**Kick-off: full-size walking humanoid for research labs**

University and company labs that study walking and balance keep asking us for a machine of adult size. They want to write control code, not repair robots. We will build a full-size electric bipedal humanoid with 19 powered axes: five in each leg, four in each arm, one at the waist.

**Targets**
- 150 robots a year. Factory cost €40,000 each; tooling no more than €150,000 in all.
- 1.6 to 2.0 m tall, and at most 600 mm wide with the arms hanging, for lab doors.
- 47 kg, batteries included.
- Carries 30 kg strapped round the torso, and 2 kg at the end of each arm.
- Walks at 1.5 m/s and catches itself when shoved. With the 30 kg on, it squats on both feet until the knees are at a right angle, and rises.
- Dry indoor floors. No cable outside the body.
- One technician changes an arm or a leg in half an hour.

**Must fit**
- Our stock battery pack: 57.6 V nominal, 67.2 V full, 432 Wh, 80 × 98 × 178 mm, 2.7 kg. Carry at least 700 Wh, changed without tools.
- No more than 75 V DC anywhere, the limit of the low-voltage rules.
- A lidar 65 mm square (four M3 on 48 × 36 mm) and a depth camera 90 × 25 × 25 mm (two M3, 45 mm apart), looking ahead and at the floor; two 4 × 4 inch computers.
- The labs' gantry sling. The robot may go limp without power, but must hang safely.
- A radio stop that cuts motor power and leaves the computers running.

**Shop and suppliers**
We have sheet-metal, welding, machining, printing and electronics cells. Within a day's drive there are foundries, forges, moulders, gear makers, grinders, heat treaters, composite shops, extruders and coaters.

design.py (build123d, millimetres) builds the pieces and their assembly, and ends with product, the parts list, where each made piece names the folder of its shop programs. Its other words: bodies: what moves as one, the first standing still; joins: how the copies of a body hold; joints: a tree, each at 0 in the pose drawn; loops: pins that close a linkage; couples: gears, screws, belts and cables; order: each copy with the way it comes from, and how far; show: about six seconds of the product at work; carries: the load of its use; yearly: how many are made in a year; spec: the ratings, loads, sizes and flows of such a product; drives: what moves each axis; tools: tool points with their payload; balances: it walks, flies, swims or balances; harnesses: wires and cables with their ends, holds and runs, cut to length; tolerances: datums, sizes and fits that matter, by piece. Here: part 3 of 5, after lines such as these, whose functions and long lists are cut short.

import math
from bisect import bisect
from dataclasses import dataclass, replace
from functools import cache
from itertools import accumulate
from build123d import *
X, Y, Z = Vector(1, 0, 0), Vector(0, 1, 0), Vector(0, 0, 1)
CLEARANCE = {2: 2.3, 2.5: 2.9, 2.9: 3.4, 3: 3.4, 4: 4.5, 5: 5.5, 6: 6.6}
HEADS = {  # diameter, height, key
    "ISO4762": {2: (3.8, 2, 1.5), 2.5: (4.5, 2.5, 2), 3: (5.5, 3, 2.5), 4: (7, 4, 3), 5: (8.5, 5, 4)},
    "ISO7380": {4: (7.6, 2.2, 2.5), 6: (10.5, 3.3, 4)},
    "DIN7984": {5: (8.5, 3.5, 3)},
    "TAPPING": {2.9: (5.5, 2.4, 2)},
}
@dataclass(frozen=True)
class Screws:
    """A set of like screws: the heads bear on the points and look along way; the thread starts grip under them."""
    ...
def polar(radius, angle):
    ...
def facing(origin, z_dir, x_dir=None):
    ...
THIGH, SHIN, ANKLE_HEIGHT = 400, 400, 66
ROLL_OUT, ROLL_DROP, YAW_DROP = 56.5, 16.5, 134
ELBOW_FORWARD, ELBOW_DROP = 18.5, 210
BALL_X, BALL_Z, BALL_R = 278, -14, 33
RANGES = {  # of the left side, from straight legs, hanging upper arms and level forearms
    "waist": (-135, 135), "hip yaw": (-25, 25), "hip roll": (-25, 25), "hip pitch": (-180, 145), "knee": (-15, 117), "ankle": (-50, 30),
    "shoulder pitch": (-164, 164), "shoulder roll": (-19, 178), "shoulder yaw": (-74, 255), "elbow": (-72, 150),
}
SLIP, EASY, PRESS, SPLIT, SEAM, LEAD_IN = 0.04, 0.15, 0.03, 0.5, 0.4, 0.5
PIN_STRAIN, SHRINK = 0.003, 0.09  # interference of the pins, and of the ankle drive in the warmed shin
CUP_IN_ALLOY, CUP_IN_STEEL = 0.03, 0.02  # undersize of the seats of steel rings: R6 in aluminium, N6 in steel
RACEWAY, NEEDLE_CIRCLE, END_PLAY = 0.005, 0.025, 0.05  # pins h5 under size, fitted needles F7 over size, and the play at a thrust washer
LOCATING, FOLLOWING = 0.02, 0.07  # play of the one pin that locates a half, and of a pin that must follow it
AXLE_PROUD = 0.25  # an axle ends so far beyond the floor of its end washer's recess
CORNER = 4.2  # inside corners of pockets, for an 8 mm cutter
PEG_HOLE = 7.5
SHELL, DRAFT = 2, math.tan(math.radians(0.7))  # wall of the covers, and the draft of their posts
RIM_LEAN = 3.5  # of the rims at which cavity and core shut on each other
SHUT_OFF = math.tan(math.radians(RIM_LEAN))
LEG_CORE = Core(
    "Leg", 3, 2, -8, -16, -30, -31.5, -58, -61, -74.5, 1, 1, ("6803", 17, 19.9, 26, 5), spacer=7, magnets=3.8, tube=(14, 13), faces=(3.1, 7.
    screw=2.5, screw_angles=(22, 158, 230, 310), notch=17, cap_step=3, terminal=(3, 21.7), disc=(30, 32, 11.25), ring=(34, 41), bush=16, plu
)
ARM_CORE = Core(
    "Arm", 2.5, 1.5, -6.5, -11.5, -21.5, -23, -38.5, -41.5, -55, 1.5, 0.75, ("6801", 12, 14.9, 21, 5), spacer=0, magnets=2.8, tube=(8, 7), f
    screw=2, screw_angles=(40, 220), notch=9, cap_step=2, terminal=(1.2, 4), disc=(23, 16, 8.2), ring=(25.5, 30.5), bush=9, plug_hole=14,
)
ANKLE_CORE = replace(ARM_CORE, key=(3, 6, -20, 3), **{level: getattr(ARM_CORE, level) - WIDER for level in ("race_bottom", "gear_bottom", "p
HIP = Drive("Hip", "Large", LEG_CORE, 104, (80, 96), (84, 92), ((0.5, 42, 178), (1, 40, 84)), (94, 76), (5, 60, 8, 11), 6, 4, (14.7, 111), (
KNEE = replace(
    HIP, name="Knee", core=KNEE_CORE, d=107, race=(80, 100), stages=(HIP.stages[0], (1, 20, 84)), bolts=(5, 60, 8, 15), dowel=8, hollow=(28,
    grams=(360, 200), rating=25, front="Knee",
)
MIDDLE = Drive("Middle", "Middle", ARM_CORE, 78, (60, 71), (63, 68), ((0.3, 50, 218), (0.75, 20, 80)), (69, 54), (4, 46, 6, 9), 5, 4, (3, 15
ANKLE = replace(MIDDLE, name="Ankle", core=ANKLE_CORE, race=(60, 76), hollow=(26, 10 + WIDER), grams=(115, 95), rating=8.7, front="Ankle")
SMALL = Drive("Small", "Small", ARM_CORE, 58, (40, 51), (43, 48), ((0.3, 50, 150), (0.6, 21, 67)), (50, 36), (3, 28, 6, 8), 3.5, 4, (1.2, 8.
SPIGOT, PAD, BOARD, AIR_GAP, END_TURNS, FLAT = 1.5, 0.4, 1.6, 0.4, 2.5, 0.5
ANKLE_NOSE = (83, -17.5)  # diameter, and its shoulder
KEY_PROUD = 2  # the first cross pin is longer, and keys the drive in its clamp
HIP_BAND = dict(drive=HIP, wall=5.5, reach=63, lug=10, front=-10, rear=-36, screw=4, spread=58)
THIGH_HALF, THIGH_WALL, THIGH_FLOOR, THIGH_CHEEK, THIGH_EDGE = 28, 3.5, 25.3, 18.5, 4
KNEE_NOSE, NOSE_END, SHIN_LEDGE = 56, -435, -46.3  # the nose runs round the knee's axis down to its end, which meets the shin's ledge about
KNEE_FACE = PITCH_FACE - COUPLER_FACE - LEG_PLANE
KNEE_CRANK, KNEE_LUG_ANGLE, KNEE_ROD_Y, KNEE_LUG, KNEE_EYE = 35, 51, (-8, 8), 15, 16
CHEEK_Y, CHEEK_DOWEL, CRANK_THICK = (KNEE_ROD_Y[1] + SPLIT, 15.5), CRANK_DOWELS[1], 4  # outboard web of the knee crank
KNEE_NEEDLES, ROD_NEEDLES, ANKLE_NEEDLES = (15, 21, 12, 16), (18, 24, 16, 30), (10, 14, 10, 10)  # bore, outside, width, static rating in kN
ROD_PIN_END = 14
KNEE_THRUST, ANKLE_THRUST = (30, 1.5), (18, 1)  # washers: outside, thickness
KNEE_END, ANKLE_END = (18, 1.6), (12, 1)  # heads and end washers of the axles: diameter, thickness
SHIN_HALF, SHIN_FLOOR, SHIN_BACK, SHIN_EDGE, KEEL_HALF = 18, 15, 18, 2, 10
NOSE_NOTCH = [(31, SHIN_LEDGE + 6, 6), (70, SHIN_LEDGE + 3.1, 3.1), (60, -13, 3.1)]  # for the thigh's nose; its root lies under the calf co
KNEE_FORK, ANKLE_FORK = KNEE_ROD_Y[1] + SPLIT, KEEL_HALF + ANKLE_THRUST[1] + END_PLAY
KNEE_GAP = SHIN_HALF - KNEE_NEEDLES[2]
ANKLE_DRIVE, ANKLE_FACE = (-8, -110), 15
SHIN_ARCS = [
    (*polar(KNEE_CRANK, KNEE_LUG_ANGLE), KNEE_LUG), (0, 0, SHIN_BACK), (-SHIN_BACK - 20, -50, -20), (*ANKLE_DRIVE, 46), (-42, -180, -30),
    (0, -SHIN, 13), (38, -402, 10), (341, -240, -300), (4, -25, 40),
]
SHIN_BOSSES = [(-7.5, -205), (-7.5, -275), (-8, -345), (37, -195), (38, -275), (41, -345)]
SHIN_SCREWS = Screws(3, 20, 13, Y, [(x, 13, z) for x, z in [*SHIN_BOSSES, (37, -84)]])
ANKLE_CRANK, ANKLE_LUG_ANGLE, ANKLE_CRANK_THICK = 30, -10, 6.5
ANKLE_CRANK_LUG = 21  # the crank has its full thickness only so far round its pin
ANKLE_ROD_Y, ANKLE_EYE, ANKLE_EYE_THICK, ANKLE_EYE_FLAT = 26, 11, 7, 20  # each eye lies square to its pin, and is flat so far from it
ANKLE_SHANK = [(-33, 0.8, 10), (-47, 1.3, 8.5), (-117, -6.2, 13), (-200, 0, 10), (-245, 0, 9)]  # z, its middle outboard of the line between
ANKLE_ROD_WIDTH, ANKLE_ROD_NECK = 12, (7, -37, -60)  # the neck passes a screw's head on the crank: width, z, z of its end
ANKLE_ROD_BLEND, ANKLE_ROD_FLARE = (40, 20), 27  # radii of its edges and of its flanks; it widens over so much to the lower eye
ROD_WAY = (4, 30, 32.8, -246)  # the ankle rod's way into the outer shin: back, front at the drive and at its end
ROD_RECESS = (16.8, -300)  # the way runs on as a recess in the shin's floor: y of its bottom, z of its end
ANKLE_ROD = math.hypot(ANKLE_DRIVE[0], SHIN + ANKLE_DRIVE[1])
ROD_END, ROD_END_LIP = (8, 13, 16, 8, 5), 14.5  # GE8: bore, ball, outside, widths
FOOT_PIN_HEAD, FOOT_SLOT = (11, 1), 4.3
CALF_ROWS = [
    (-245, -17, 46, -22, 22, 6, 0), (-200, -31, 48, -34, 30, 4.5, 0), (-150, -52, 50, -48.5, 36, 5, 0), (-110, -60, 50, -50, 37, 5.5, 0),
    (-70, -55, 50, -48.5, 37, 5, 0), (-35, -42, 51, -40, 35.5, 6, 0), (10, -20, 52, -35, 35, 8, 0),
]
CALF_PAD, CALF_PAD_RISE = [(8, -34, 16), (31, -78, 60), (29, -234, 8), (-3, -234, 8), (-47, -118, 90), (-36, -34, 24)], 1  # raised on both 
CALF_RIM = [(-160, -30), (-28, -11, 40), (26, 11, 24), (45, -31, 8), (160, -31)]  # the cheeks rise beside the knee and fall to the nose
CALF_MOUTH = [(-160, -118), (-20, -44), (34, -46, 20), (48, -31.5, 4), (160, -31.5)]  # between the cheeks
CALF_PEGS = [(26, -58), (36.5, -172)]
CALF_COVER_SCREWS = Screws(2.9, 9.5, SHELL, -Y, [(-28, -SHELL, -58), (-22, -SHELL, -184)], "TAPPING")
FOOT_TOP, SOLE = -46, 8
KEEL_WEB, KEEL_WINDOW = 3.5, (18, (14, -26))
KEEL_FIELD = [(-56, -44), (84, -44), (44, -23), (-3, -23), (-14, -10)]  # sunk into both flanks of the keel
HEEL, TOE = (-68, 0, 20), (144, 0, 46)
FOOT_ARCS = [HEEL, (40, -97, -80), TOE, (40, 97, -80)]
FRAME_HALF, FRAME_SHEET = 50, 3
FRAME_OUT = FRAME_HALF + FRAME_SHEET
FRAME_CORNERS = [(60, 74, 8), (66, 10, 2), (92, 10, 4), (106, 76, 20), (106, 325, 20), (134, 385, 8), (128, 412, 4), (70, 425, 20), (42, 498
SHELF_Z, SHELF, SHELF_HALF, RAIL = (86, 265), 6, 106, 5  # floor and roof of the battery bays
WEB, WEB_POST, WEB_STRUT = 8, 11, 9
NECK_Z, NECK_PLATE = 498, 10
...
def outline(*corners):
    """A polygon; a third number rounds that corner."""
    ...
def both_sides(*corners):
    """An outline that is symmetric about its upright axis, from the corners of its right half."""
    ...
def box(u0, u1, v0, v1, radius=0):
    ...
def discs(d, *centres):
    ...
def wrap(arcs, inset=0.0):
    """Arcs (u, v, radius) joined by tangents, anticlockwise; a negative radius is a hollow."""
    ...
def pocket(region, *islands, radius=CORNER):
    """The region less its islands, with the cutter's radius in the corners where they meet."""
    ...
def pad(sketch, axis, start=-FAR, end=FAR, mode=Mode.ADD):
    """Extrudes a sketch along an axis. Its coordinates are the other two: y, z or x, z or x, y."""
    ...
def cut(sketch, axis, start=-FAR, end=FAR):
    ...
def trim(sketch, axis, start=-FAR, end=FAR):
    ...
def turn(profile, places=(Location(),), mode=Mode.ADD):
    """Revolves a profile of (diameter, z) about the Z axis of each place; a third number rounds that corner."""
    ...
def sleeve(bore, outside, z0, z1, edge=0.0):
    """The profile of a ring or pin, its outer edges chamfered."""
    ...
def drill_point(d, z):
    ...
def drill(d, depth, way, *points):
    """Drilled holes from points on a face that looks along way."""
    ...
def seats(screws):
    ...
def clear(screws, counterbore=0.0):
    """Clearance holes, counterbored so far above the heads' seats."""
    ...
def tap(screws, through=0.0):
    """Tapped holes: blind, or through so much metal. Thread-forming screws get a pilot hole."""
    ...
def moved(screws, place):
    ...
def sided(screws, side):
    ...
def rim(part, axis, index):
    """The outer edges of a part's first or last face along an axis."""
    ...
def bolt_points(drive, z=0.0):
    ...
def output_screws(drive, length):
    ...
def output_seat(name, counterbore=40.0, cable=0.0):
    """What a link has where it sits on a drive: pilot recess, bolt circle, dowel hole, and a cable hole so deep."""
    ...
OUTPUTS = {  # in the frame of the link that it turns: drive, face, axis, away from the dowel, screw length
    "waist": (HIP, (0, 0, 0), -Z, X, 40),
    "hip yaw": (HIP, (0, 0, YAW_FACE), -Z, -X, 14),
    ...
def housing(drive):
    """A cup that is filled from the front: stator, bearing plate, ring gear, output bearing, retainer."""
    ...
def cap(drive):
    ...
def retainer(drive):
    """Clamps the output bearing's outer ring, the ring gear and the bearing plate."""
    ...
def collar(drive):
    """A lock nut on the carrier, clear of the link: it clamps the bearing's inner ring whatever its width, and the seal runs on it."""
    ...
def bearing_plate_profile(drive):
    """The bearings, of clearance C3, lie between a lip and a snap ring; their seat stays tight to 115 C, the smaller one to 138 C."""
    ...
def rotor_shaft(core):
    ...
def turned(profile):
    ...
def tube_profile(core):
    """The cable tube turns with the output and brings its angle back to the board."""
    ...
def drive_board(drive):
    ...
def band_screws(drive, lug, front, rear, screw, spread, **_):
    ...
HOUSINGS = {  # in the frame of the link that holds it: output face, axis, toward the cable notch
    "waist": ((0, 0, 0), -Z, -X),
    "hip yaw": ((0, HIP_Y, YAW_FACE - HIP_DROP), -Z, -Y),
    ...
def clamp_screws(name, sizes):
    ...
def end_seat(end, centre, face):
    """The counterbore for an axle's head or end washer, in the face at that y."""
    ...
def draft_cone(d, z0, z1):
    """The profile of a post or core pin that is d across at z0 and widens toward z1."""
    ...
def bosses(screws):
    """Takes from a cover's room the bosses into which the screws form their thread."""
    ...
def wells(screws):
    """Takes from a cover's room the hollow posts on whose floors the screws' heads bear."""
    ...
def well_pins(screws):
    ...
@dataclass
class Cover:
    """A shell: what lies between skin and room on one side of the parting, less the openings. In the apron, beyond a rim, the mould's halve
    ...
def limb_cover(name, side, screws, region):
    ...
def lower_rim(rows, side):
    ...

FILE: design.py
# ================================================================ shin and foot
def shin_half(side):
    """Half of the left shin: -1 inboard, into which the ankle drive is shrunk; 1 outboard, which the lug pin locates and the ankle pin clocks."""
    (x, z), lug, (back, front, front_end, end) = ANKLE_DRIVE, polar(KNEE_CRANK, KNEE_LUG_ANGLE), ROD_WAY
    with BuildPart() as part:
        pad(wrap(SHIN_ARCS), "y", 0, side * SHIN_HALF)
        chamfer(rim(part, Axis.Y, -1 if side > 0 else 0), SHIN_EDGE)
        cut(box(-60, 60, -24, 60), "y", 0, side * KNEE_FORK)
        cut(wrap(NOSE_NOTCH), "y")
        cut(box(30, 60, SHIN_LEDGE, -20), "y", 0, side * KNEE_FORK)
        cut(outline(*[(*c, CORNER) for c in ((-14.5, -20), (40, -20), (40, -76), (10, -62), (-14.5, -62))]), "y", 0, side * KNEE_FORK)
        room, lands = wrap(SHIN_ARCS, 3), discs(9, *SHIN_BOSSES)
        cut(pocket(room, lands, box(-99, 99, -162, 99)), "y", 0, side * ANKLE_FORK)
        # The flange in front of the rod's way is pulled at each step: it is left thick, and the pegs' holes blind
        flange = [outline((front, z), (front_end, end), SHIN_BOSSES[4], (99, end), (99, z))] if side > 0 else []
        cut(pocket(room, lands, box(-99, 99, -162, 99), box(-99, 99, -499, -362), *flange), "y", 0, side * SHIN_FLOOR)
        cut(outline((-30, -389.5), (20, -389.5), (20, -368), (70, -368), (70, -430), (-30, -430)), "y", 0, side * ANKLE_FORK)  # its edges stop the ankle
        pad(discs(KNEE_NEEDLES[1] + 5), "y", side * KNEE_FORK, side * KNEE_GAP)
        cut(discs(KNEE_NEEDLES[1] - CUP_IN_ALLOY), "y")
        cut(discs(ROD_PIN_END, lug), "y")
        cut(discs(ANKLE_NEEDLES[0], (0, -SHIN)), "y")
        end_seat(ANKLE_END, (0, -SHIN), side * SHIN_HALF)
        cut(discs(ANKLE_NOSE[0] + 0.6, ANKLE_DRIVE), "y", ANKLE_FACE + ANKLE_NOSE[1], 99)
        if side < 0:
            cut(discs(ANKLE.d - SHRINK, ANKLE_DRIVE), "y")
            cut(box(-12, 4, -60, -34, CORNER), "y")  # cable window
            cut(box(x - 1.6, x + 1.6, z - 44, z - 30, 1.5), "y", ANKLE_FACE + ANKLE_CORE.key[2] - ANKLE_CORE.key[0] / 2, 0)
            tap(SHIN_SCREWS)
            cut(discs(PEG_HOLE, *CALF_PEGS), "y")
        else:
            cut(outline((back, z), (back, end, CORNER), (front_end, end, CORNER), (front, z)), "y")
            cut(outline((back, z), (back, ROD_RECESS[1], CORNER), (front_end, ROD_RECESS[1], CORNER), (front_end, end), (front, z)), "y", 0, ROD_RECESS[0])
            clear(SHIN_SCREWS, 10)
            cut(discs(PEG_HOLE, *CALF_PEGS), "y", SHIN_FLOOR, SHIN_HALF)
    return part.part


def calf_cover(side):
    """Its top is cut away between the cheeks, for the folded knee."""
    cover = limb_cover("calf", side, CALF_COVER_SCREWS, lower_rim(CALF_ROWS, side) + [(side * SEAM, 40), (side * 90, 40)])
    with BuildPart() as half:
        add(cover.side)
        for corners, reach in ((CALF_RIM, 90), (CALF_MOUTH, THIGH_HALF + 1)):
            extrude(Plane.XZ * outline(*corners, (160, 50), (-160, 50)), reach, dir=Y * side, taper=1, mode=Mode.SUBTRACT)
    with BuildPart() as padded:
        add(skin("calf", -CALF_PAD_RISE))
        trim(outline(*CALF_PAD), "y", side * SHELL, side * 90)
        add(cover.skin)
    return replace(cover, skin=padded.part, side=half.part)


def make_ankle_crank():
    """Beyond its lug it is faced down to the screws' seats, so that the rod can lean in over it."""
    seat = ANKLE_FACE + output_screws(ANKLE, OUTPUTS["ankle"][-1]).grip
    with BuildPart() as part:
        pad(wrap([(0, 0, 33), (ANKLE_CRANK, 0, 9)]), "y", ANKLE_FACE - ARM_CORE.pilot, ANKLE_FACE + ANKLE_CRANK_THICK)
        cut(discs(99) - discs(2 * ANKLE_CRANK_LUG, (ANKLE_CRANK, 0)), "y", seat, 99)
        pad(discs(12, (ANKLE_CRANK, 0)), "y", ANKLE_FACE, ANKLE_ROD_Y - ROD_END[3] / 2)
        output_seat("ankle", 10)
        cut(discs(34), "y")
        cut(discs(ROD_END[0] - PRESS, (ANKLE_CRANK, 0)), "y")
    return part.part


def make_ankle_rod():
    """The shank follows the line between the balls, which stays inside it. It dips only to pass under the shin's floor, and is thickest there."""
    r, thin, half, (neck, narrowest, neck_end), (sweep, blend) = ANKLE_EYE, ANKLE_EYE_THICK, ANKLE_ROD_WIDTH / 2, ANKLE_ROD_NECK, ANKLE_ROD_BLEND
    edge = [(neck / 2 + sweep, narrowest, -sweep), (half - sweep, neck_end, sweep), (half + sweep, ANKLE_ROD_FLARE - ANKLE_ROD, -sweep)]
    shank = [(ANKLE_ROD_Y * (1 + z / ANKLE_ROD) + off, thick, z, blend) for z, off, thick in ANKLE_SHANK]
    flank = [(ANKLE_ROD_Y, thin, 2 * r), (ANKLE_ROD_Y, thin, -ANKLE_EYE_FLAT, blend), *shank, (0, thin, ANKLE_EYE_FLAT - ANKLE_ROD, blend), (0, thin, -ANKLE_ROD - 2 * r)]
    with BuildPart() as part:
        pad(wrap([(0, 0, r), *[(-x, *more) for x, *more in edge], (0, -ANKLE_ROD, r), *reversed(edge)]), "y")
        trim(outline(*[(y - t / 2, *more) for y, t, *more in flank], *[(y + t / 2, *more) for y, t, *more in reversed(flank)]), "x")
        for y, z in ((ANKLE_ROD_Y, 0), (0, -ANKLE_ROD)):
            cut(discs(ROD_END_LIP, (0, z)), "y")
            cut(discs(ROD_END[2] - CUP_IN_ALLOY, (0, z)), "y", y - thin / 2, y + ROD_END[4] / 2)
    return part.part


def keel():
    lug = polar(ANKLE_CRANK, ANKLE_LUG_ANGLE)
    return wrap([(0, 0, 12), (-68, FOOT_TOP - 5, 3), (135, FOOT_TOP - 5, 3), (106, FOOT_TOP + 59, -60), (*lug, 10)])


def make_foot():
    bottom, lug = SOLE - ANKLE_HEIGHT, polar(ANKLE_CRANK, ANKLE_LUG_ANGLE)
    with BuildPart() as part:
        pad(wrap(FOOT_ARCS), "z", bottom, FOOT_TOP)
        chamfer(rim(part, Axis.Z, -1), 1)
        pad(keel(), "y", -KEEL_HALF, KEEL_HALF)
        cut(box(-99, -63, FOOT_TOP, 0), "y")
        cut(discs(2 * TOE[2] - 14, TOE[:2]), "z", bottom + 4, 0)  # under the toe cap
        cut(outline((-30, bottom - 1), (-5, bottom + 6, 30), (60, bottom + 6, 30), (95, bottom - 1)), "y")
        cut(outline((HEEL[0] - HEEL[2], bottom + 3), (HEEL[0], FOOT_TOP), (-99, FOOT_TOP)), "y")
        cut(box(8.2, 70, -FOOT_SLOT, FOOT_SLOT, CORNER), "z", -19, 20)
        cut(discs(*KEEL_WINDOW), "y")
        cut(discs(ANKLE_NEEDLES[1] - CUP_IN_ALLOY), "y")
        cut(discs(ROD_END[0], lug), "y")
        for side in (1, -1):
            cut(outline(*[(*corner, 6.2) for corner in KEEL_FIELD]), "y", side * KEEL_WEB, side * KEEL_HALF)
            end_seat(FOOT_PIN_HEAD, lug, side * KEEL_HALF)
    return part.part


def make_toe_cap():
    with BuildPart() as part:
        add(skin("toe"))
        cut(keel(), "y", -KEEL_HALF - 0.2, KEEL_HALF + 0.2)
    return part.part


def sole(arcs):
    with BuildPart() as part:
        pad(wrap(arcs), "z", -ANKLE_HEIGHT, SOLE - ANKLE_HEIGHT)
    return part.part


def make_toe_sole():
    return sole([TOE, (100, 24, 5), (100, -24, 5)])


def make_heel_sole():
    return sole([HEEL, (-36, -15, 5), (-36, 15, 5)])


# ================================================================ torso
def frame_screws(*points):
    """Screws through the front plate; those of the back plate lie opposite."""
    front = Screws(4, 10, FRAME_SHEET, X, [(FRAME_OUT, y, z) for y, z in points])
    return front, replace(front, way=-X, points=[(-FRAME_OUT, y, z) for y, z in points])


MOUNT_HOLES = [(16, -33), (30, -33), (44, -62)]  # in the shoulder drive's frame
WAIST_FRAME_SCREWS = frame_screws(*[(s * y, z) for s in (1, -1) for y, z in ((72, 18), (84, 28))])
SHELF_SCREWS = frame_screws(*[(y, -2.5) for y in (-94, -64, 64, 94)])
WEB_SCREWS = frame_screws(*[(0, z) for z in (112, 149, 186)])
WEB_END_SCREWS = Screws(4, 20, SHELF + RAIL, -Z, [(s * (FRAME_HALF - 5), 0, -SHELF) for s in (1, -1)])
NECK_PLATE_SCREWS = frame_screws(*[(y, NECK_Z - NECK_PLATE / 2) for y in (-16, 16)])
MOUNT_SCREWS = [Screws(4, 10, FRAME_SHEET, s * Y, [(x, s * FRAME_OUT, z) for x, z in MOUNT_HOLES]) for s in (-1, 1)]
COMPUTER_SCREWS = [Screws(3, 8, FRAME_SHEET, -X, [(FRAME_HALF, s * COMPUTER_HOLES[0] / 2, z + t * COMPUTER_HOLES[1] / 2) for s in (1, -1) for t in (1, -1)]) for z in COMPUTER_Z]
MAIN_BOARD_SCREWS = Screws(3, 6, BOARD, -X, [(-FRAME_OUT - STANDOFF - BOARD, -u, MAIN_BOARD_Z + v) for u, v in MAIN_BOARD_HOLES])
MODULE, MODULE_AT = (44, 30, 14), {"Inertial unit": (-62, 205), "Stop receiver": (62, 205)}
MODULE_SCREWS = {name: Screws(3, 6, 3, -X, [(-FRAME_OUT - 3, y + s * 18, z) for s in (1, -1)]) for name, (y, z) in MODULE_AT.items()}
DOCK_SCREWS = Screws(3, 10, 4, Z, [(x, PACK_Y - 7, 4) for x in (-26, 26)])
RESISTOR, RESISTOR_Z = (47.5, 98, 26), 358  # across the feet, length, height
RESISTOR_SCREWS = Screws(3, 6, 3, X, [(3 - FRAME_HALF, y, RESISTOR_Z + z) for y in (-18.5, 18.5) for z in (-29, 29)])  # HS150 pattern
BACK_PLATE_THREADS = (BACK_SCREWS, LOIN_SCREWS, MAIN_BOARD_SCREWS, RESISTOR_SCREWS, *MODULE_SCREWS.values())


def make_waist_mount():
    """In the waist drive's frame: the saddle behind the drive, and a wing to each side for the frame plates."""
    reach = HIP_BAND["reach"] + 1.5
    with BuildPart() as part:
        half = [(SPLIT, reach + 3, 4.2), (-FRAME_HALF, reach + 3), (-FRAME_HALF, 92, 3), (FRAME_HALF, 92, 3), (FRAME_HALF, 40, 10), (59, 20, 30)]
        pad(outline(*half, *[(x, -y, *r) for x, y, *r in reversed(half)]), "z", HIP_BAND["rear"], HIP_BAND["front"])
        cut(discs(HIP.d), "z")
        for s in (1, -1):
            cut(box(-32, 32, s * 73, s * 87, 6), "z")
        tap(band_screws(**HIP_BAND))
        for screws in WAIST_FRAME_SCREWS:
            tap(moved(screws, facing(*HOUSINGS["waist"]).inverse()))
    return part.part


def make_shoulder_mount():
    """In the shoulder pitch drive's frame: a saddle between the frame plates, with an ear on each."""
    rear = SHOULDER_BAND["rear"]
    with BuildPart() as part:
        half = [(SPLIT, FRAME_HALF), (36, FRAME_HALF), (36, 34, 6.5), (45, 20, 20)]
        pad(outline(*half, *[(x, -y, *r) for x, y, *r in reversed(half)]), "z", rear, SHOULDER_BAND["front"])
        for s in (1, -1):
            pad(outline((12, -30), (36, -30), (36, rear - 3, 6.5), (54, -68, 4), (36, -68, 5), (22, rear, 6.5), (12, rear)), "y", s * (FRAME_HALF - 12), s * FRAME_HALF)
        cut(box(16, 60, -60, 60), "z", -26, 0)
        cut(discs(MIDDLE.d), "z")
        tap(band_screws(**SHOULDER_BAND))
        for screws in MOUNT_SCREWS:
            tap(screws)
    return part.part


def make_pack_shelf():
    """Floor and roof of the two battery bays; the packs slide between its rails and latch in its windows."""
    with BuildPart() as part:
        pad(box(-FRAME_HALF, FRAME_HALF, -SHELF_HALF, SHELF_HALF, 3), "z", -SHELF, RAIL)
        cut(box(-PACK[0] / 2 - EASY, PACK[0] / 2 + EASY, -199, 199), "z", 0, RAIL)
        cut(box(-36, 36, -9, 9, 6), "z")
        clear(WEB_END_SCREWS)
        for side in (1, -1):
            cut(box(-30, 30, side * 30, side * 92, 8), "z")
            tap(sided(DOCK_SCREWS, side), SHELF)
            tap(sided(replace(FLANK_SCREWS, points=[(x, y, -SHELF / 2) for x, y, _ in FLANK_SCREWS.points[:2]]), side))
        for screws in SHELF_SCREWS:
            tap(screws)
    return part.part


SHELF_PLACES = [Pos(0, 0, SHELF_Z[0]), Pos(0, 0, SHELF_Z[1]) * Rot(180, 0, 0)]


def make_frame_web():
    """Stands between the packs; its two struts brace plates and shelves fore and aft. The legs' cables leave under the lower one."""
    low, high, inside = SHELF_Z[0] + RAIL, SHELF_Z[1] - RAIL, FRAME_HALF - WEB_POST
    middle, strut = (low + high) / 2, WEB_STRUT * math.sqrt(2)
    with BuildPart() as part:
        pad(box(-FRAME_HALF, FRAME_HALF, low, high), "y", -WEB / 2, WEB / 2)
        cut(outline((inside, low + strut, 5.2), (inside, high - strut, 5.2), (strut / 2 - inside, middle, 5.2)), "y")
        cut(outline((-inside, low), (inside, low), (-inside, middle - strut / 2, 5.2)), "y")
        cut(outline((-inside, high - WEB_STRUT, 5.2), (-inside, middle + strut / 2, 5.2), (inside - WEB_STRUT, high - WEB_STRUT, 5.2)), "y")
        for screws in (*WEB_SCREWS, *[moved(WEB_END_SCREWS, place) for place in SHELF_PLACES]):
            tap(screws)
    return part.part


def make_neck_plate():
    with BuildPart() as part:
        pad(box(-FRAME_HALF, FRAME_HALF, -42, 42, 12), "z", NECK_Z - NECK_PLATE, NECK_Z)
        for side in (1, -1):
            cut(box(26, 44, side * 24, side * 60, 6), "z")
        clear(NECK_SCREWS)
        for screws in NECK_PLATE_SCREWS:
            tap(screws)
    return part.part


def together(*sets):
    return replace(sets[0], points=[p for screws in sets for p in screws.points])


def bay_screws(k):
    return together(WEB_SCREWS[k], *[moved(SHELF_SCREWS[k], place) for place in SHELF_PLACES])


def plate_screws(k):
    """All the screws that hold the front (0) or back (1) plate to the cross members."""
    mount = moved(MOUNT_SCREWS[k], facing(*HOUSINGS["shoulder pitch"]))
    return together(WAIST_FRAME_SCREWS[k], NECK_PLATE_SCREWS[k], mount, sided(mount, -1), bay_screws(k))


def across(screws):
    return [(p[1], p[2]) for p in screws.points]


def make_front_plate():
    with BuildPart() as part:
        pad(both_sides(*FRAME_CORNERS), "x", FRAME_HALF, FRAME_OUT)
        for window in ((-76, -8, 116, 186), (8, 76, 116, 186), (-36, 36, 212, 290), (-36, 36, 338, 412), (-44, 44, 434, 462)):
            cut(box(*window, 10), "x")
        cut(discs(15, (83, 277), (-83, 406), (-94, 282)), "x")  # for the computers' cables
        for screws in (plate_screws(0), CHEST_SCREWS, BELLY_SCREWS, *COMPUTER_SCREWS):
            clear(screws)
    return part.part


def make_back_plate():
    with BuildPart() as part:
        pad(both_sides(*FRAME_CORNERS), "x", -FRAME_OUT, -FRAME_HALF)
        for window in ((-76, -8, 112, 176), (8, 76, 112, 176), (-34, 34, 196, 260), (-56, 56, 412, 442)):
            cut(box(*window, 10), "x")
        cut(discs(9, *[p for screws in (CHEST_SCREWS, BELLY_SCREWS) for p in across(screws)]), "x")  # for the driver
        clear(plate_screws(1))
        for screws in BACK_PLATE_THREADS:
            cut(discs(screws.d, *across(screws)), "x")
    return part.part


@cache
def torso_room():
    with BuildPart() as room:
        add(skin("torso", SHELL))
        for screws in (CHEST_SCREWS, BELLY_SCREWS):
            bosses(screws)
        for screws in (BACK_SCREWS, LOIN_SCREWS):
            wells(screws)
    return room.part


def torso_cover(way, upper):
    """way: 1 in front, -1 behind."""
    front, back = (way * reach for reach in (200, 100))
    low, high, seam = (CHEST_Z + SEAM, 620, CHEST_SEAM_X + way * SEAM) if upper else (TORSO_ROWS[0][0] + 0.2, CHEST_Z - SEAM, 0)
    lean, screws = DRAFT * abs(front - back), BACK_SCREWS if upper else LOIN_SCREWS
    foot = [(seam, low + lean), (front, low - lean)] if upper else [(x, low + (TORSO_ROWS[0][2] - abs(x)) * SHUT_OFF) for x in (seam, front)]
    with BuildPart() as side:
        pad(outline(*foot, (front, high + lean), (seam, high - lean)), "y", -220, 220)
        cut(outline(*FLANK), "y")
        if way < 0:
            cut(outline(*COLLAR), "y")
            turn(draft_cone(11, -screws.grip, 6), seats(screws))
    with BuildPart() as openings:
        if way < 0:
            well_pins(screws)
        else:
            for y, *ends in CREASES[upper]:
                extrude(Plane.YZ.offset(100 if upper else 62) * wrap([(y, z, CREASE[0] / 2) for z in ends]), 30, taper=-2)
            add(skin("torso", CREASE[1]), mode=Mode.SUBTRACT)
        if way < 0 and upper:
            for z in range(320, 390, 12):
                pad(outline((-101, z), (-101, z + 4), (-115, z + 4.5), (-115, z - 0.5)), "y", -45, 45)  # vents
        if way > 0 and upper:
            pad(outline(*COLLAR), "y", -220, 220)
            extrude(Plane.YZ.offset(96) * box(-9, 9, CHEST_Z - 4, CHEST_Z + 4, 2), 20, taper=-RIM_LEAN)  # finger notch
    with BuildPart() as apron:
        pad(box(seam, front, CHEST_Z - 40, CHEST_Z + 40) - outline(*FLANK), "y", -220, 220)
    return Cover(skin("torso"), torso_room(), side.part, openings.part, apron.part)


def make_flank_panel():
    """The dark strip between front and back covers, with the mouth of a battery bay."""
    with BuildPart() as part:
        pad(both_sides((40, 6, 4), (47, 80, 40), (47, SHELF_Z[1] + SHELF + 2, 2)), "y", FLANK_Y, FLANK_Y + FLANK_WALL)
        pad(box(-40, 40, PACK_Z - SHELF - 2, PACK_Z - 0.2), "y", SHELF_HALF, FLANK_Y)
        cut(box(-PACK[0] / 2 - 1, PACK[0] / 2 + 1, PACK_Z - 0.2, PACK_Z + PACK[2] + 1.2, PACK_CORNER), "y")
        cut(box(-13, 13, PACK_Z - LATCH - 0.5, PACK_Z + 1), "y")
        clear(FLANK_SCREWS)
    return part.part


def make_armhole_panel():
    """Closes the armhole round the shoulder drive; its foot lies under the flank panel."""
    origin, way, down = HOUSINGS["shoulder pitch"]
    foot = SHELF_Z[1] + 0.2
    face = [origin - way * depth + down * drop for depth, drop in ((6, 46), (6, -110), (6 + FLANK_WALL, -110), (6 + FLANK_WALL, 44.5))]
    with BuildPart() as part:
        pad(outline((SHELF_HALF, foot), (FLANK_Y, foot), (FLANK_Y, foot + 9), *[(p.Y, p.Z) for p in face], (FLANK_Y - 3, foot + 9), (SHELF_HALF, foot + 9)), "x", -49, 49)
        for room in (skin("torso", SHELL + 1), skin("torso", SHELL + 1).mirror(Plane.YZ)):
            add(room, mode=Mode.INTERSECT)
        turn(sleeve(0, MIDDLE.d + 0.6, -20, 0), [facing(origin, way)], Mode.SUBTRACT)
        clear(FLANK_SCREWS)
    return part.part


def pack_inlet(play=0.0):
    half, low, high = PACK_INLET
    return box(play - half, half - play, low + play, high - play, 2)


def make_battery_pack():
    depth, length, height = PACK
    with BuildPart() as part:
        pad(box(-depth / 2, depth / 2, 0, height, PACK_CORNER), "y", 0, length)
        chamfer(rim(part, Axis.Y, 0) + rim(part, Axis.Y, -1), 1.5)
        cut(box(-24, 24, 150, 178, 6), "y", length - 14, length)  # grip
        pad(box(22, 32, 95, 135, 4), "y", length, length + 1.5)  # latch button
        pad(discs(10, (-26, 130)), "y", length, length + 1)  # on and off
        pad(outline((56, 0), (67.6, -LATCH), (67.6, 0)), "x", -12, 12)  # latch
        cut(pack_inlet(), "y", 0, 8)
    return part.part


def make_pack_socket():
    """Its nose has more play in the pack than the pack has between the rails, so that only the sprung contacts touch."""
    with BuildPart() as part:
        pad(box(-31, 31, -13, -1, 2), "z", 0, 4)
        pad(box(-20, 20, -13, 0), "z", 0, 26)
        pad(pack_inlet(INLET_PLAY), "y", 0, 7.5)
        chamfer(rim(part, Axis.Y, -1), 1)
        clear(moved(DOCK_SCREWS, Pos(0, -PACK_Y, 0)))
    return part.part


def make_pack_pad():
    width, length, thickness = PACK_PAD
    with BuildPart() as part:
        pad(box(-width / 2, width / 2, 0, length), "z", 0, thickness)
    return part.part


def make_brake_resistor():
    width, length, height = RESISTOR
    with BuildPart() as part:
        pad(box(0, RESISTOR_SCREWS.grip, -width / 2, width / 2), "z", -length / 2, length / 2)
        pad(box(0, height, -13.5, 13.5), "z", -length / 2, length / 2)
        for y in range(-10, 11, 4):
            cut(box(height - 3, height, y - 1, y + 1), "z")
        clear(moved(RESISTOR_SCREWS, Pos(FRAME_HALF, 0, -RESISTOR_Z)))
    return part.part


def make_computer():
    width, height, depth = COMPUTER
    with BuildPart() as part:
        pad(box(-width / 2, width / 2, -height / 2, height / 2, 4), "x", 0, depth - 10)
        pad(box(-38, 38, -40, 40, 8), "x", depth - 10, depth)
        cut(discs(44, (0, -8)), "x", depth - 3, depth)
        for y in range(-30, 31, 6):
            cut(box(y - 1.5, y + 1.5, 22, 41), "x", depth - 8, depth)
        tap(moved(COMPUTER_SCREWS[0], Pos(-FRAME_OUT, 0, -COMPUTER_Z[0])))
    return part.part


def module():
    width, height, depth = MODULE
    with BuildPart() as part:
        pad(box(-width / 2, width / 2, -6, 6, 3), "x", -3, 0)
        pad(box(-13, 13, -height / 2, height / 2, 2), "x", -depth, 0)
        cut(discs(CLEARANCE[3], (-18, 0), (18, 0)), "x")
    return part.part


def make_standoff():
    with BuildPart() as part:
        with BuildSketch():
            RegularPolygon(2.75, 6, major_radius=False)
        extrude(amount=STANDOFF)
        pad(discs(3), "z", -FRAME_SHEET, 0)
        cut(discs(3), "z", 0.6, STANDOFF)
    return part.part

def make_main_board():
    with BuildPart() as part:
        pad(box(-MAIN_BOARD[0] / 2, MAIN_BOARD[0] / 2, -MAIN_BOARD[1] / 2, MAIN_BOARD[1] / 2), "z", 0, BOARD)
        cut(discs(3.2, *MAIN_BOARD_HOLES), "z")
        cut(discs(2.4, *[peg for _, peg in MAIN_FUSES.values()]), "z")
    return part.part


# ================================================================ head
def tenon(play=0.0):
    _, low, high = TENON
    return box(-NECK_WEB - play, NECK_WEB + play, low, high + 2 * play, 2.6)


def make_neck():
    """A web under a wide flange, which hides the sensors' cables."""
    chin = FACE_X[0]
    with BuildPart() as part:
        pad(outline((-16, NECK_Z), (24, NECK_Z), (24, 560, 12), (chin, CHIN_Z + 1), (chin, CHIN_Z + 32), (36, 594, 40), (-16, 594, 24)), "y", -NECK_HALF, NECK_HALF)
        chamfer(rim(part, Axis.Y, 0) + rim(part, Axis.Y, -1), 1.5)
        hollow = outline((-12, NECK_Z + 18, 6), (40, NECK_Z + 18), (chin + 6, CHIN_Z - 6), (chin + 6, CHIN_Z + 24.5), (35, 590, 36), (-12, 590, 20))
        for side in (1, -1):
            cut(hollow, "y", side * NECK_WEB, side * NECK_HALF)
        pad(tenon(), "x", chin - 1, chin + TENON[0])
        cut(box(-6, 16, 526, 578, 10), "y")
        tap(NECK_SCREWS)
        tap(CHIN_SCREWS, TENON[2] - TENON[1])
    return part.part


def face_opening(x, wider=0.0):
    flat, floor, half = FACE_OPENING[x]
    with BuildSketch() as opening:
        add(both_sides((flat, floor, JAW_BEND), (half, *CHEEK_BEND), (half, 799)))
        if wider:
            offset(amount=wider)
    return opening.sketch


def face_field(seam=0.0):
    return box(TEMPLE[0] - seam, TEMPLE[1] + seam, 500, FACE_TOP + seam)


def make_face_frame():
    """An open hoop that flows out of the cap; the sensors' cables pass inside its temples, and lie in grooves in its back."""
    (back, front), (near, far, deep, end) = FACE_X, FACE_GROOVE
    flare = (FACE_OPENING[front][2] - FACE_OPENING[back][2]) / (front - back)
    with BuildSketch() as grooves:
        add(face_opening(back, far))
        add(face_opening(back, near), mode=Mode.SUBTRACT)
        add(box(-99, 99, 500, end), mode=Mode.SUBTRACT)
        fillet(grooves.vertices().group_by(Axis.Y)[0], 2.6)
    with BuildPart() as part:
        add(skin("head"))
        trim(outline(*HEAD_SIDE) & face_field(), "y")
        loft([Plane.YZ.offset(x) * face_opening(x) for x in FACE_X], ruled=True, mode=Mode.SUBTRACT)
        loft([Plane.YZ.offset(front + run) * face_opening(front, run * flare) for run in (0, 6)], ruled=True, mode=Mode.SUBTRACT)
        cut(face_opening(back, far), "x", 0, back)
        cut(grooves.sketch, "x", back, back + deep)
        cut(tenon(EASY), "x", back, back + TENON[0] + SPLIT)
        clear(CHIN_SCREWS, 10)
        tap(TRAY_SCREWS)
    return part.part


def make_sensor_tray():
    """Closes the hoop, and carries the lidar under its roof and the camera on its sloping front. Its legs pass under the camera's plug."""
    with BuildPart() as slope:
        pad(box(-37, 37, -12.5, 6), "x", -12.5 - TRAY, -12.5)
    with BuildPart() as part:
        pad(outline((-3, -22), (14, -37), (58, -37), (58, 37), (14, 37), (-3, 22)), "z", LIDAR_TOP, LIDAR_TOP + TRAY)
        add(CAMERA * slope.part)
        for side in (1, -1):
            pad(outline((14, LIDAR_TOP + 1), (15, 705), (40, 705), (65, 687), (79, 698.5), (57, LIDAR_TOP + 1)), "y", side * 34, side * 37)
            pad(box(LIDAR_X - 8, LIDAR_X + 8, side * 35, side * 48, 2), "z", 705, 705 + TRAY)
            pad(outline((55, 686), (64, 686), (67, 690), (62, 697), (55, 697)), "y", side * 34, side * 47)
            pad(outline((60, FACE_TOP), (85, FACE_TOP), (85, 678), (78, 679.5), (63, 697), (55, 697), (55, 684)), "y", side * 45.5, side * 50.5)
            pad(box(75, 85, side * 46, side * 60), "z", FACE_TOP, FACE_TOP + TRAY_SCREWS.grip)
        for screws in (TRAY_SCREWS, LIDAR_SCREWS, HEAD_CAP_SCREWS):
            clear(screws)
        clear(moved(CAMERA_SCREWS, CAMERA), 60)
    return part.part


def make_lidar():
    with BuildPart() as part:
        pad(box(-LIDAR_HALF, LIDAR_HALF, -LIDAR_HALF, LIDAR_HALF, 8), "z", -26, 0)
        turn(sleeve(0, 12, 0, 8), [LIDAR_SOCKET])
        turn([(0, -26), (60, -26), (46, -39.5), (0, -39.5)])
        with Locations((0, 0, -39)):
            Sphere(21)
        tap(moved(LIDAR_SCREWS, Pos(-LIDAR_X, 0, -LIDAR_TOP)))
    return part.part


def make_depth_camera():
    with BuildPart() as part:
        pad(box(-45, 45, -12.5, 12.5, 11), "x", -12.5, 12.5)
        cut(discs(9, (-32, 0), (-17, 0), (12, 0), (33, 0)), "x", 11.5, 12.5)
        tap(CAMERA_SCREWS)
        extrude(CAMERA_SOCKET * box(-1.25, 1.25, -4.2, 4.2, 1.1), 6.5, dir=Y, mode=Mode.SUBTRACT)
    return part.part


def lidar_plug():
    reach, _, height = LIDAR_OUTLET
    with BuildPart() as part:
        turn([(12, 1), (15, 1), (15, 12), (13, 12), (13, height + 6.5, 3), (0, height + 6.5), (0, 8), (12, 8)])
        turn([(0, 0), (11, 0), (11, reach - 12), (7, reach), (0, reach)], [facing((0, 0, height), X)])
    return part.part


def camera_plug():
    reach, _, height = CAMERA_OUTLET
    with BuildPart() as part:
        pad(box(-1.2, 1.2, -4.15, 4.15, 1.1), "z", -6.5, 0.5)
        pad(outline((-3.25, 0.5), (3.25, 0.5), (3.25, height - 3.5), (reach, height - 3.5), (reach, height + 3.5), (-3.25, height + 3.5, 3)), "y", -6, 6)
    return part.part


def brow_window(play=0.0):
    return box(-30 + play, 30 - play, BROW_Z - 3 + play, BROW_Z + 3 - play, 2)


def make_head_cap():
    with BuildPart() as room:
        add(skin("head", SHELL))
        cut(discs(8, *[p[:2] for p in HEAD_CAP_SCREWS.points]), "z", HEAD_CAP_SCREWS.points[0][2] + TRAY, 799)
    with BuildPart() as part:
        add(skin("head"))
        add(room.part, mode=Mode.SUBTRACT)
        trim(outline(*HEAD_SIDE) - face_field(SEAM), "y")
        cut(brow_window(), "x", 100, 140)
        tap(HEAD_CAP_SCREWS)
    return part.part


def make_brow_strip():
    with BuildPart() as part:
        add(skin("head"))
        add(skin("head", SHELL), mode=Mode.SUBTRACT)
        trim(brow_window(0.05), "x", 100, 140)
    return part.part


# ================================================================ arm
def shoulder_saddle():
    """Sits on the left shoulder's pitch output and holds the roll drive."""
    back, r, reach = SHOULDER_FACE - ARM_CORE.pilot, SHOULDER_HUB_D / 2, SHOULDER_BAND["reach"]
    (rear, front), split = SADDLE_FACES, ROLL_OUT - SPLIT
    with BuildPart() as part:
        pad(outline((back, -r - 0.5), (2, -r - 0.5, 10), (38, -ROLL_DROP - reach, 16), (split, -ROLL_DROP - reach), (split, r + 0.5), (back, r + 0.5)), "x", -r - 1, r + 1)
        for x0, x1 in ((front, 99), (-99, rear)):
            cut(pocket(box(x0, x1, -99, 99), discs(SHOULDER_HUB_D), radius=6.5), "y")
            cut(box(x0, x1, -99, 99), "y", back + SHOULDER_HUB, 99)
        cut(discs(MIDDLE.d, (ROLL_OUT, -ROLL_DROP)), "x")
        output_seat("shoulder pitch", 70)
        cut(discs(COIL_ROOM[0]), "y", SHOULDER_FACE, SHOULDER_FACE + COIL_ROOM[1])
        cut(box(SHOULDER_GROOVE, 30, -6.5, 6.5, 5.2), "x", -r - 1, 1)  # cable groove
        tap(clamp_screws("shoulder roll", SHOULDER_BAND))
    return part.part


def sleeve_blank():
    """Both halves of the sleeve round the yaw drive, and the plate that rises from its front."""
    r, (reach, lug, low, high), hub = SLEEVE_R, SLEEVE_LUG, SHOULDER_HUB_D / 2
    bottom, c = SLEEVE_BOTTOM, r - SLEEVE_CORNER
    quarter = [(c, c, SLEEVE_CORNER), (lug + 6, r + 6, -6), (lug - 4, reach - 3, 4)]
    half = quarter + [(-x, y, radius) for x, y, radius in reversed(quarter)]
    with BuildPart() as part:
        pad(wrap(half + [(-x, -y, radius) for x, y, radius in half]), "z", bottom, hub + 1)
        right = [(r - 9, bottom - 5, 9), (r + 6, low - 7, -6), (reach - 5, low + 5, 5), (reach - 5, high - 5, 5), (r + 6, high + 7, -6), (r - 20, -72, 20), (59, -45, -30)]
        trim(wrap([*right, (0, 0, hub), *[(-y, z, radius) for y, z, radius in reversed(right)]]), "x")
        cut(discs(SMALL.d), "z", bottom, ARM_YAW_FACE - YAW_DROP - ARM_CORE.end + 2)
    return part.part


def make_shoulder_bracket():
    back = ARM_ROLL_FACE - ARM_CORE.pilot
    with BuildPart() as part:
        add(sleeve_blank())
        trim(outline((SPLIT, -199), (99, -199), (99, 99), (back, 99), (back, SLEEVE_TOP), (SPLIT, SLEEVE_TOP)), "y")
        cut(discs(RIB_CAP_D + 0.4), "x", RIB_CAP_X[0], 99)
        output_seat("shoulder roll", 20, 20)
        cut(box(-4.5, 4.5, -96, 0, CORNER), "x", 0, SLEEVE_R - 3.5)  # cable groove
        cut(box(0, 99, -SLEEVE_NOTCH[0], SLEEVE_NOTCH[0]), "z", -199, SLEEVE_BOTTOM + SLEEVE_NOTCH[1])
        tap(SLEEVE_SCREWS, 12)
        tap(RIB_CAP_SCREWS, 10)
    return part.part


def make_sleeve_half():
    with BuildPart() as part:
        add(sleeve_blank())
        trim(box(-99, -SPLIT, -199, SLEEVE_TOP), "y")
        cut(discs(ARM_CORE.key[0] + 0.2, (0, ARM_YAW_FACE - YAW_DROP - ARM_CORE.key[2])), "x")
        clear(SLEEVE_SCREWS, 20)
    return part.part


def make_ribbed_cap():
    (back, front), d = RIB_CAP_X, RIB_CAP_D
    with BuildSketch() as fields:
        Circle(d / 2 - 6)
        with Locations((-7.5, 0), (7.5, 0)):
            Rectangle(3, d, mode=Mode.SUBTRACT)
        Rectangle(d, 3, mode=Mode.SUBTRACT)
    with BuildPart() as part:
        pad(discs(d), "x", back, front)
        fillet(rim(part, Axis.X, -1), 5)
        cut(fields.sketch, "x", front - 4, front)
        cut(box(-6, 6, -40, 7, 5), "x", back, back + 6)
        clear(RIB_CAP_SCREWS, 10)
    return part.part


def elbow_seam(seam=0.0):
    """Runs round the forearm's plate, and past the forearm when that is stretched."""
    x, z, r = ELBOW_FORWARD, -ELBOW_DROP, ELBOW_PLATE + SPLIT + seam
    return wrap([(x, z, r), *[(x + u, z + v, r) for u, v in (polar(40, -RANGES["elbow"][1] - 2), polar(50, -10))]])


def arm_cover_field(seam=0.0):
    return box(-35, 70, -ELBOW_DROP, ARM_COVER[2] - seam) - elbow_seam(seam)


def make_upper_arm():
    y, low, high = ARM_COVER
    with BuildPart() as part:
        add(skin("upper arm"))
        cut(arm_cover_field(), "y", y, 99)
        cut(elbow_seam(1), "y", ELBOW_SIDE - 2, 99)
        cut(discs(SMALL.d, (ELBOW_FORWARD, -ELBOW_DROP)), "y")
        cut(box(-16, 16, low + 2, high, 5.2), "y", -11, 99)
        cut(box(-20, 20, high - 14, high, 5.2), "y", -11, 99)
        cut(outline((-7, high, 5.2), (-7, low + 2, 5.2), (9, low + 2), (9, -195), (26, -195), (26, -166, 20), (7, -126, 20), (7, high, 5.2)), "y", -18, 99)
        cut(box(ELBOW_FORWARD - 6, ELBOW_FORWARD + 6, -195, -166, 5.2), "y", ELBOW_INLET, 0)
        output_seat("shoulder yaw", 0, 20)
        cut(discs(DRIVER_HOLE, *[p[:2] for p in bolt_points(SMALL)]), "z", -ELBOW_DROP, low + 10)
        tap(ELBOW_SCREWS)
        tap(ARM_COVER_SCREWS)
    return part.part


def make_upper_arm_cover():
    y, low, _ = ARM_COVER
    with BuildPart() as part:
        add(skin("upper arm"))
        trim(arm_cover_field(SEAM), "y", y, 99)
        cut(box(-14, 14, low + 4, 0, 4), "y", y, y + 5)
        clear(ARM_COVER_SCREWS, 20)
    return part.part


def make_elbow_band():
    """Carries the arm's rounded section on round the drive; its screws lie deep in its underside."""
    d, (inner, outer) = 2 * ELBOW_R, UPPER_ARM_ROWS[0][3:5]
    with BuildPart() as part:
        turn([(0, inner), (d, inner, ELBOW_ROUND[0]), (d, outer, ELBOW_ROUND[1]), (0, outer)], [facing((ELBOW_FORWARD, 0, -ELBOW_DROP), Y, Z)])
        trim(box(inner + 3, ELBOW_SIDE - 2, -299, -ELBOW_DROP - SPLIT), "x")
        for angle in (-BAND_LAND[0], BAND_LAND[0] - 180):
            cut(Pos(ELBOW_FORWARD, -ELBOW_DROP) * Rot(0, 0, angle) * box(BAND_LAND[1], d, -d, d), "y")
        cut(discs(SMALL.d, (ELBOW_FORWARD, -ELBOW_DROP)), "y")
        drill(ARM_CORE.key[0] + 0.2, SMALL.d / 2 + KEY_PROUD + 2, Z, (ELBOW_FORWARD, ELBOW_FACE + ARM_CORE.key[2], -ELBOW_DROP))
        clear(ELBOW_SCREWS, 30)
    return part.part


def forearm_blank():
    with BuildPart() as part:
        add(skin("forearm"))
        cut(outline((-60, -60), (42, -60), (50, -12, 40), (100, 50), (-60, 50)), "y", -99, ELBOW_FACE - ARM_CORE.pilot)
    return part.part


FOREARM_SCREWS = Screws(2.5, 10, 5, -Y, [(x, FOREARM_COVER[0] - 5, z) for x, z in ((110, 6), (110, -33), (205, 4), (205, -32))])
FOREARM_POCKET = [(76, -28.5, 6), (232, -27, 6), (232, -1, 6), (76, 2, 6)]


def make_forearm():
    y, end = FOREARM_COVER
    with BuildPart() as part:
        add(forearm_blank())
        cut(box(0, end, -99, 99), "y", -99, y)
        cut(pocket(outline((74, -33, 6), (234, -32, 6), (234, 4, 6), (74, 7, 6)), discs(8, *[p[::2] for p in FOREARM_SCREWS.points]), radius=5.2), "y", y, 11)
        cut(outline(*FOREARM_POCKET), "y", y, 17.5)
        output_seat("elbow", 0)
        cut(discs(ELBOW_CAP[0]), "y", ELBOW_CAP[1], 99)
        tap(FOREARM_SCREWS)
        tap(BALL_SCREWS)
    return part.part


def make_elbow_cap():
    """A plug whose slit skirt springs in the forearm's recess; a blade in its notch lifts it."""
    d, seat, wall, over = ELBOW_CAP
    heads = seat + HEADS["ISO4762"][SMALL.bolts[0]][1] + 1
    with BuildPart() as part:
        turn([(d - 2 * wall, seat), (d - LEAD_IN, seat), (d + over, seat + LEAD_IN), (d + over, seat + 2), (d - SEAM, seat + 2.5), (d - SEAM, 60), (0, 60), (0, heads), (d - 2 * wall, heads)], [facing((0, 0, 0), Y)])
        add(skin("forearm"), mode=Mode.INTERSECT)
        cut(box(-d, d, -SPLIT, SPLIT) + box(-SPLIT, SPLIT, -d, d), "y", seat, heads)
        cut(box(-2, 2, -d, 1 - d / 2), "y")
    return part.part


def make_forearm_cover():
    y, end = FOREARM_COVER
    with BuildPart() as part:
        add(forearm_blank())
        trim(box(0, end - SEAM, -99, 99), "y", -99, y)
        cut(outline(*FOREARM_POCKET), "y", -14, y)
        clear(FOREARM_SCREWS, 20)
    return part.part


def ball_core_profile():
    return sleeve(0, BALL_CORE[0], 0, BALL_CORE[1], 1)


WRIST = facing((WRIST_X, 0, BALL_Z), X, Y)
LOAD_SEAT = facing((0, -BALL_CORE[0] / 2, BALL_X - WRIST_X), -Y)  # in the wrist's frame: an M6 thread for the load, in the core's underside


def make_ball_core():
    with BuildPart() as part:
        turn(ball_core_profile())
        clear(moved(BALL_SCREWS, WRIST.inverse()), 20)
        turn([(0, 1), (6, 1), (6, -12), (5, -12), *drill_point(5, -14)], [LOAD_SEAT], Mode.SUBTRACT)
    return part.part


def make_ball():
    """Rubber, bonded over the core; the core's four screws are reached through its tip."""
    middle = BALL_X - WRIST_X
    with BuildPart() as part:
        with Locations((0, 0, middle)):
            Sphere(BALL_R)
        turn([(2 * (BALL_R - BALL_SEAM), middle), *[(2 * (BALL_R + BALL_SEAM), middle + s * 2 * BALL_SEAM) for s in (-1, 1)]], mode=Mode.SUBTRACT)
        for latitude, count, d, depth in BALL_DIMPLES:
            places = [Pos(0, 0, middle) * Rot(0, 0, 360 * (k + 0.5) / count) * Rot(0, 90 - latitude, 0) for k in range(count)]
            turn([(0, BALL_R - depth), (d, BALL_R), (0, BALL_R + depth)], places, Mode.SUBTRACT)
        cut(discs(99), "z", -99, 0)
        cut(discs(BALL_CORE[0] + 0.1), "z", 0, BALL_CORE[1])
        cut(discs(7, *[(p.X, p.Y) for p in moved(BALL_SCREWS, WRIST.inverse()).points]), "z")
        cut(discs(9, (0, middle)), "y", -99, 0)  # to the load's thread
    return part.part


# ================================================================ pins, bearings and screws
@dataclass(frozen=True)
class Pin:
    """Hardened and ground. It starts at z = 0, under its head."""
    steps: list  # diameter, length
    head: tuple = (0, 0)  # diameter, thickness
    thread: tuple = ()  # of the screw that holds a washer like the head on the other end: diameter, length

    @property
    def length(self):
        return sum(length for _, length in self.steps)

    @property
    def end_screw(self):
        return Screws(*self.thread, self.head[1], Z, [(0, 0, self.length + self.head[1])], "ISO7380")


def tight(d):
    return round(d * (1 + PIN_STRAIN), 3)


def axle(d, outside, inside, head, thread=(), play=LOCATING):
    """Runs through a fork of these half widths, pressed into the cheek under its head and with play in the other. The end washer seats on the axle, and leaves the fork unsqueezed."""
    cheek = outside - head[1] - inside
    return Pin([(tight(d), cheek), (d - RACEWAY, 2 * inside - LEAD_IN), (d - play, cheek + LEAD_IN + AXLE_PROUD)], head, thread)


def rod_pin(inboard, outboard):
    """Its thick middle is shut in between the two cheeks."""
    return Pin([(tight(ROD_PIN_END), inboard - KNEE_FORK), (ROD_NEEDLES[0] - RACEWAY, 2 * (KNEE_FORK - END_PLAY)), (ROD_PIN_END - LOCATING, outboard - KNEE_FORK)])


PINS = {
    "Knee pin": axle(KNEE_NEEDLES[0], THIGH_HALF, SHIN_HALF + END_PLAY + KNEE_THRUST[1], KNEE_END, (6, 10)),
    "Crank pin": rod_pin(-KNEE_FACE, CHEEK_Y[1]),
    "Lug pin": rod_pin(SHIN_HALF - SPLIT, SHIN_HALF - SPLIT),
    "Ankle pin": axle(ANKLE_NEEDLES[0], SHIN_HALF, ANKLE_FORK, ANKLE_END, (4, 8), FOLLOWING),
    "Foot pin": axle(ROD_END[0], KEEL_HALF, FOOT_SLOT, FOOT_PIN_HEAD),
    "Ankle crank pin": Pin([(ROD_END[0] - RACEWAY, ANKLE_ROD_Y + ROD_END[3] / 2 - ANKLE_FACE)], (ROD_END[2] + 2, 1.5)),  # the rod's eye can't pass its head
}


def pin_profile(pin, unground=0.0):
    ends, edge = [0, *accumulate(length for _, length in pin.steps)], LEAD_IN + unground / 2
    side = [(round(d) + unground if unground else d, z) for (d, _), *both in zip(pin.steps, ends, ends[1:]) for z in both]
    (first, _), (last, _), (head, thickness) = side[0], side[-1], pin.head
    start = [*sleeve(0, head, -thickness, 0, 0.3)[:3], (head, 0), side[0]] if head else sleeve(0, first, 0, pin.length, edge)[:3]
    return [*start, *[p for p in side[1:-1] if side.count(p) == 1], *sleeve(0, last, 0, pin.length, edge)[3:]]


def ground_pin(name):
    with BuildPart() as part:
        turn(pin_profile(PINS[name]))
        if PINS[name].thread:
            tap(PINS[name].end_screw)
    return part.part


def washer(bore, outside, thickness):
    return turned(sleeve(bore, outside, 0, thickness))


def end_washer(name):
    return washer(PINS[name].thread[0] + 0.4, *PINS[name].head)


def needles(sizes):
    return turned(sleeve(sizes[0] + NEEDLE_CIRCLE, sizes[1], 0, sizes[2], 0.4))


def rod_end(outer):
    bore, ball, outside, wide, narrow = ROD_END
    return turned(sleeve(ball + 0.06, outside, -narrow / 2, narrow / 2, 0.3) if outer else sleeve(bore, ball, -wide / 2, wide / 2))


def cable_clip(d):
    centre = (0, CLIP_WALL + 0.2 + d / 2)
    with BuildPart() as part:
        pad(box(-CLIP / 2, CLIP / 2, -CLIP / 2, CLIP / 2), "z", 0, CLIP_WALL)
        pad(discs(d + 1.8 * CLIP_WALL, centre), "x", -2.5, 2.5)
        cut(discs(d, centre), "x")
        cut(box(-0.4, 0.4, centre[1], 20), "x")
    return part.part


def dowel(d, length):
    return turned(sleeve(0, d, 0, length, 0.1 * d))


def pull_dowel(d, length):
    """Ground m6, tight in its reamed hole; a thread in its outer end takes the puller."""
    with BuildPart() as part:
        turn(sleeve(0, d + 0.008, 0, length, 0.3))
        cut(discs(round(0.6 * d)), "z", length - 3, length)
    return part.part


def screw(d, length, kind="ISO4762"):
    head, height, key = HEADS[kind][d]
    tip = [(0.6, -length), (d, 0.8 * d - length)] if kind == "TAPPING" else [(0.76 * d, -length), (d, 0.12 * d - length)]
    crown = [(head, height, 0.85 * height)] if kind == "ISO7380" else [(head, 0.9 * height), (0.9 * head, height)]
    with BuildPart() as part:
        turn([(0, -length), *tip, (d, 0), (head, 0), *crown, (0, height)])
        with BuildSketch(Plane.XY.offset(height)):
            RegularPolygon(key / 2, 6, major_radius=False)
        extrude(amount=-0.55 * height, mode=Mode.SUBTRACT)
    return part.part


def set_screw(d, length):
    with BuildPart() as part:
        turn(sleeve(0, d, -length, 0, 0.12 * d))
        with BuildSketch():
            RegularPolygon(0.225 * d, 6, major_radius=False)
        extrude(amount=-0.4 * length, mode=Mode.SUBTRACT)
    return part.part


# ================================================================ the sizes and sides of the pieces above
def make_hip_housing():
    return housing(HIP)


def make_large_bearing_plate():
    return turned(bearing_plate_profile(HIP))


def make_leg_rotor_shaft():
    return rotor_shaft(LEG_CORE)


def make_large_collar():
    return collar(HIP)


def make_large_retainer():
    return retainer(HIP)


def make_leg_cable_tube():
    return turned(tube_profile(LEG_CORE))


def make_large_drive_board():
    return drive_board(HIP)


def make_knee_housing():
    return housing(KNEE)


def make_knee_retainer():
    return retainer(KNEE)


def make_hip_cap():
    return cap(HIP)


def make_middle_housing():
    return housing(MIDDLE)


def make_ankle_housing():
    return housing(ANKLE)


def make_ankle_retainer():
    return retainer(ANKLE)


def make_middle_bearing_plate():
    return turned(bearing_plate_profile(MIDDLE))


def make_arm_rotor_shaft():
    return rotor_shaft(ARM_CORE)


def make_middle_collar():
    return collar(MIDDLE)


def make_middle_retainer():
    return retainer(MIDDLE)


def make_arm_cable_tube():
    return turned(tube_profile(ARM_CORE))


def make_middle_drive_board():
    return drive_board(MIDDLE)


def make_middle_cap():
    return cap(MIDDLE)
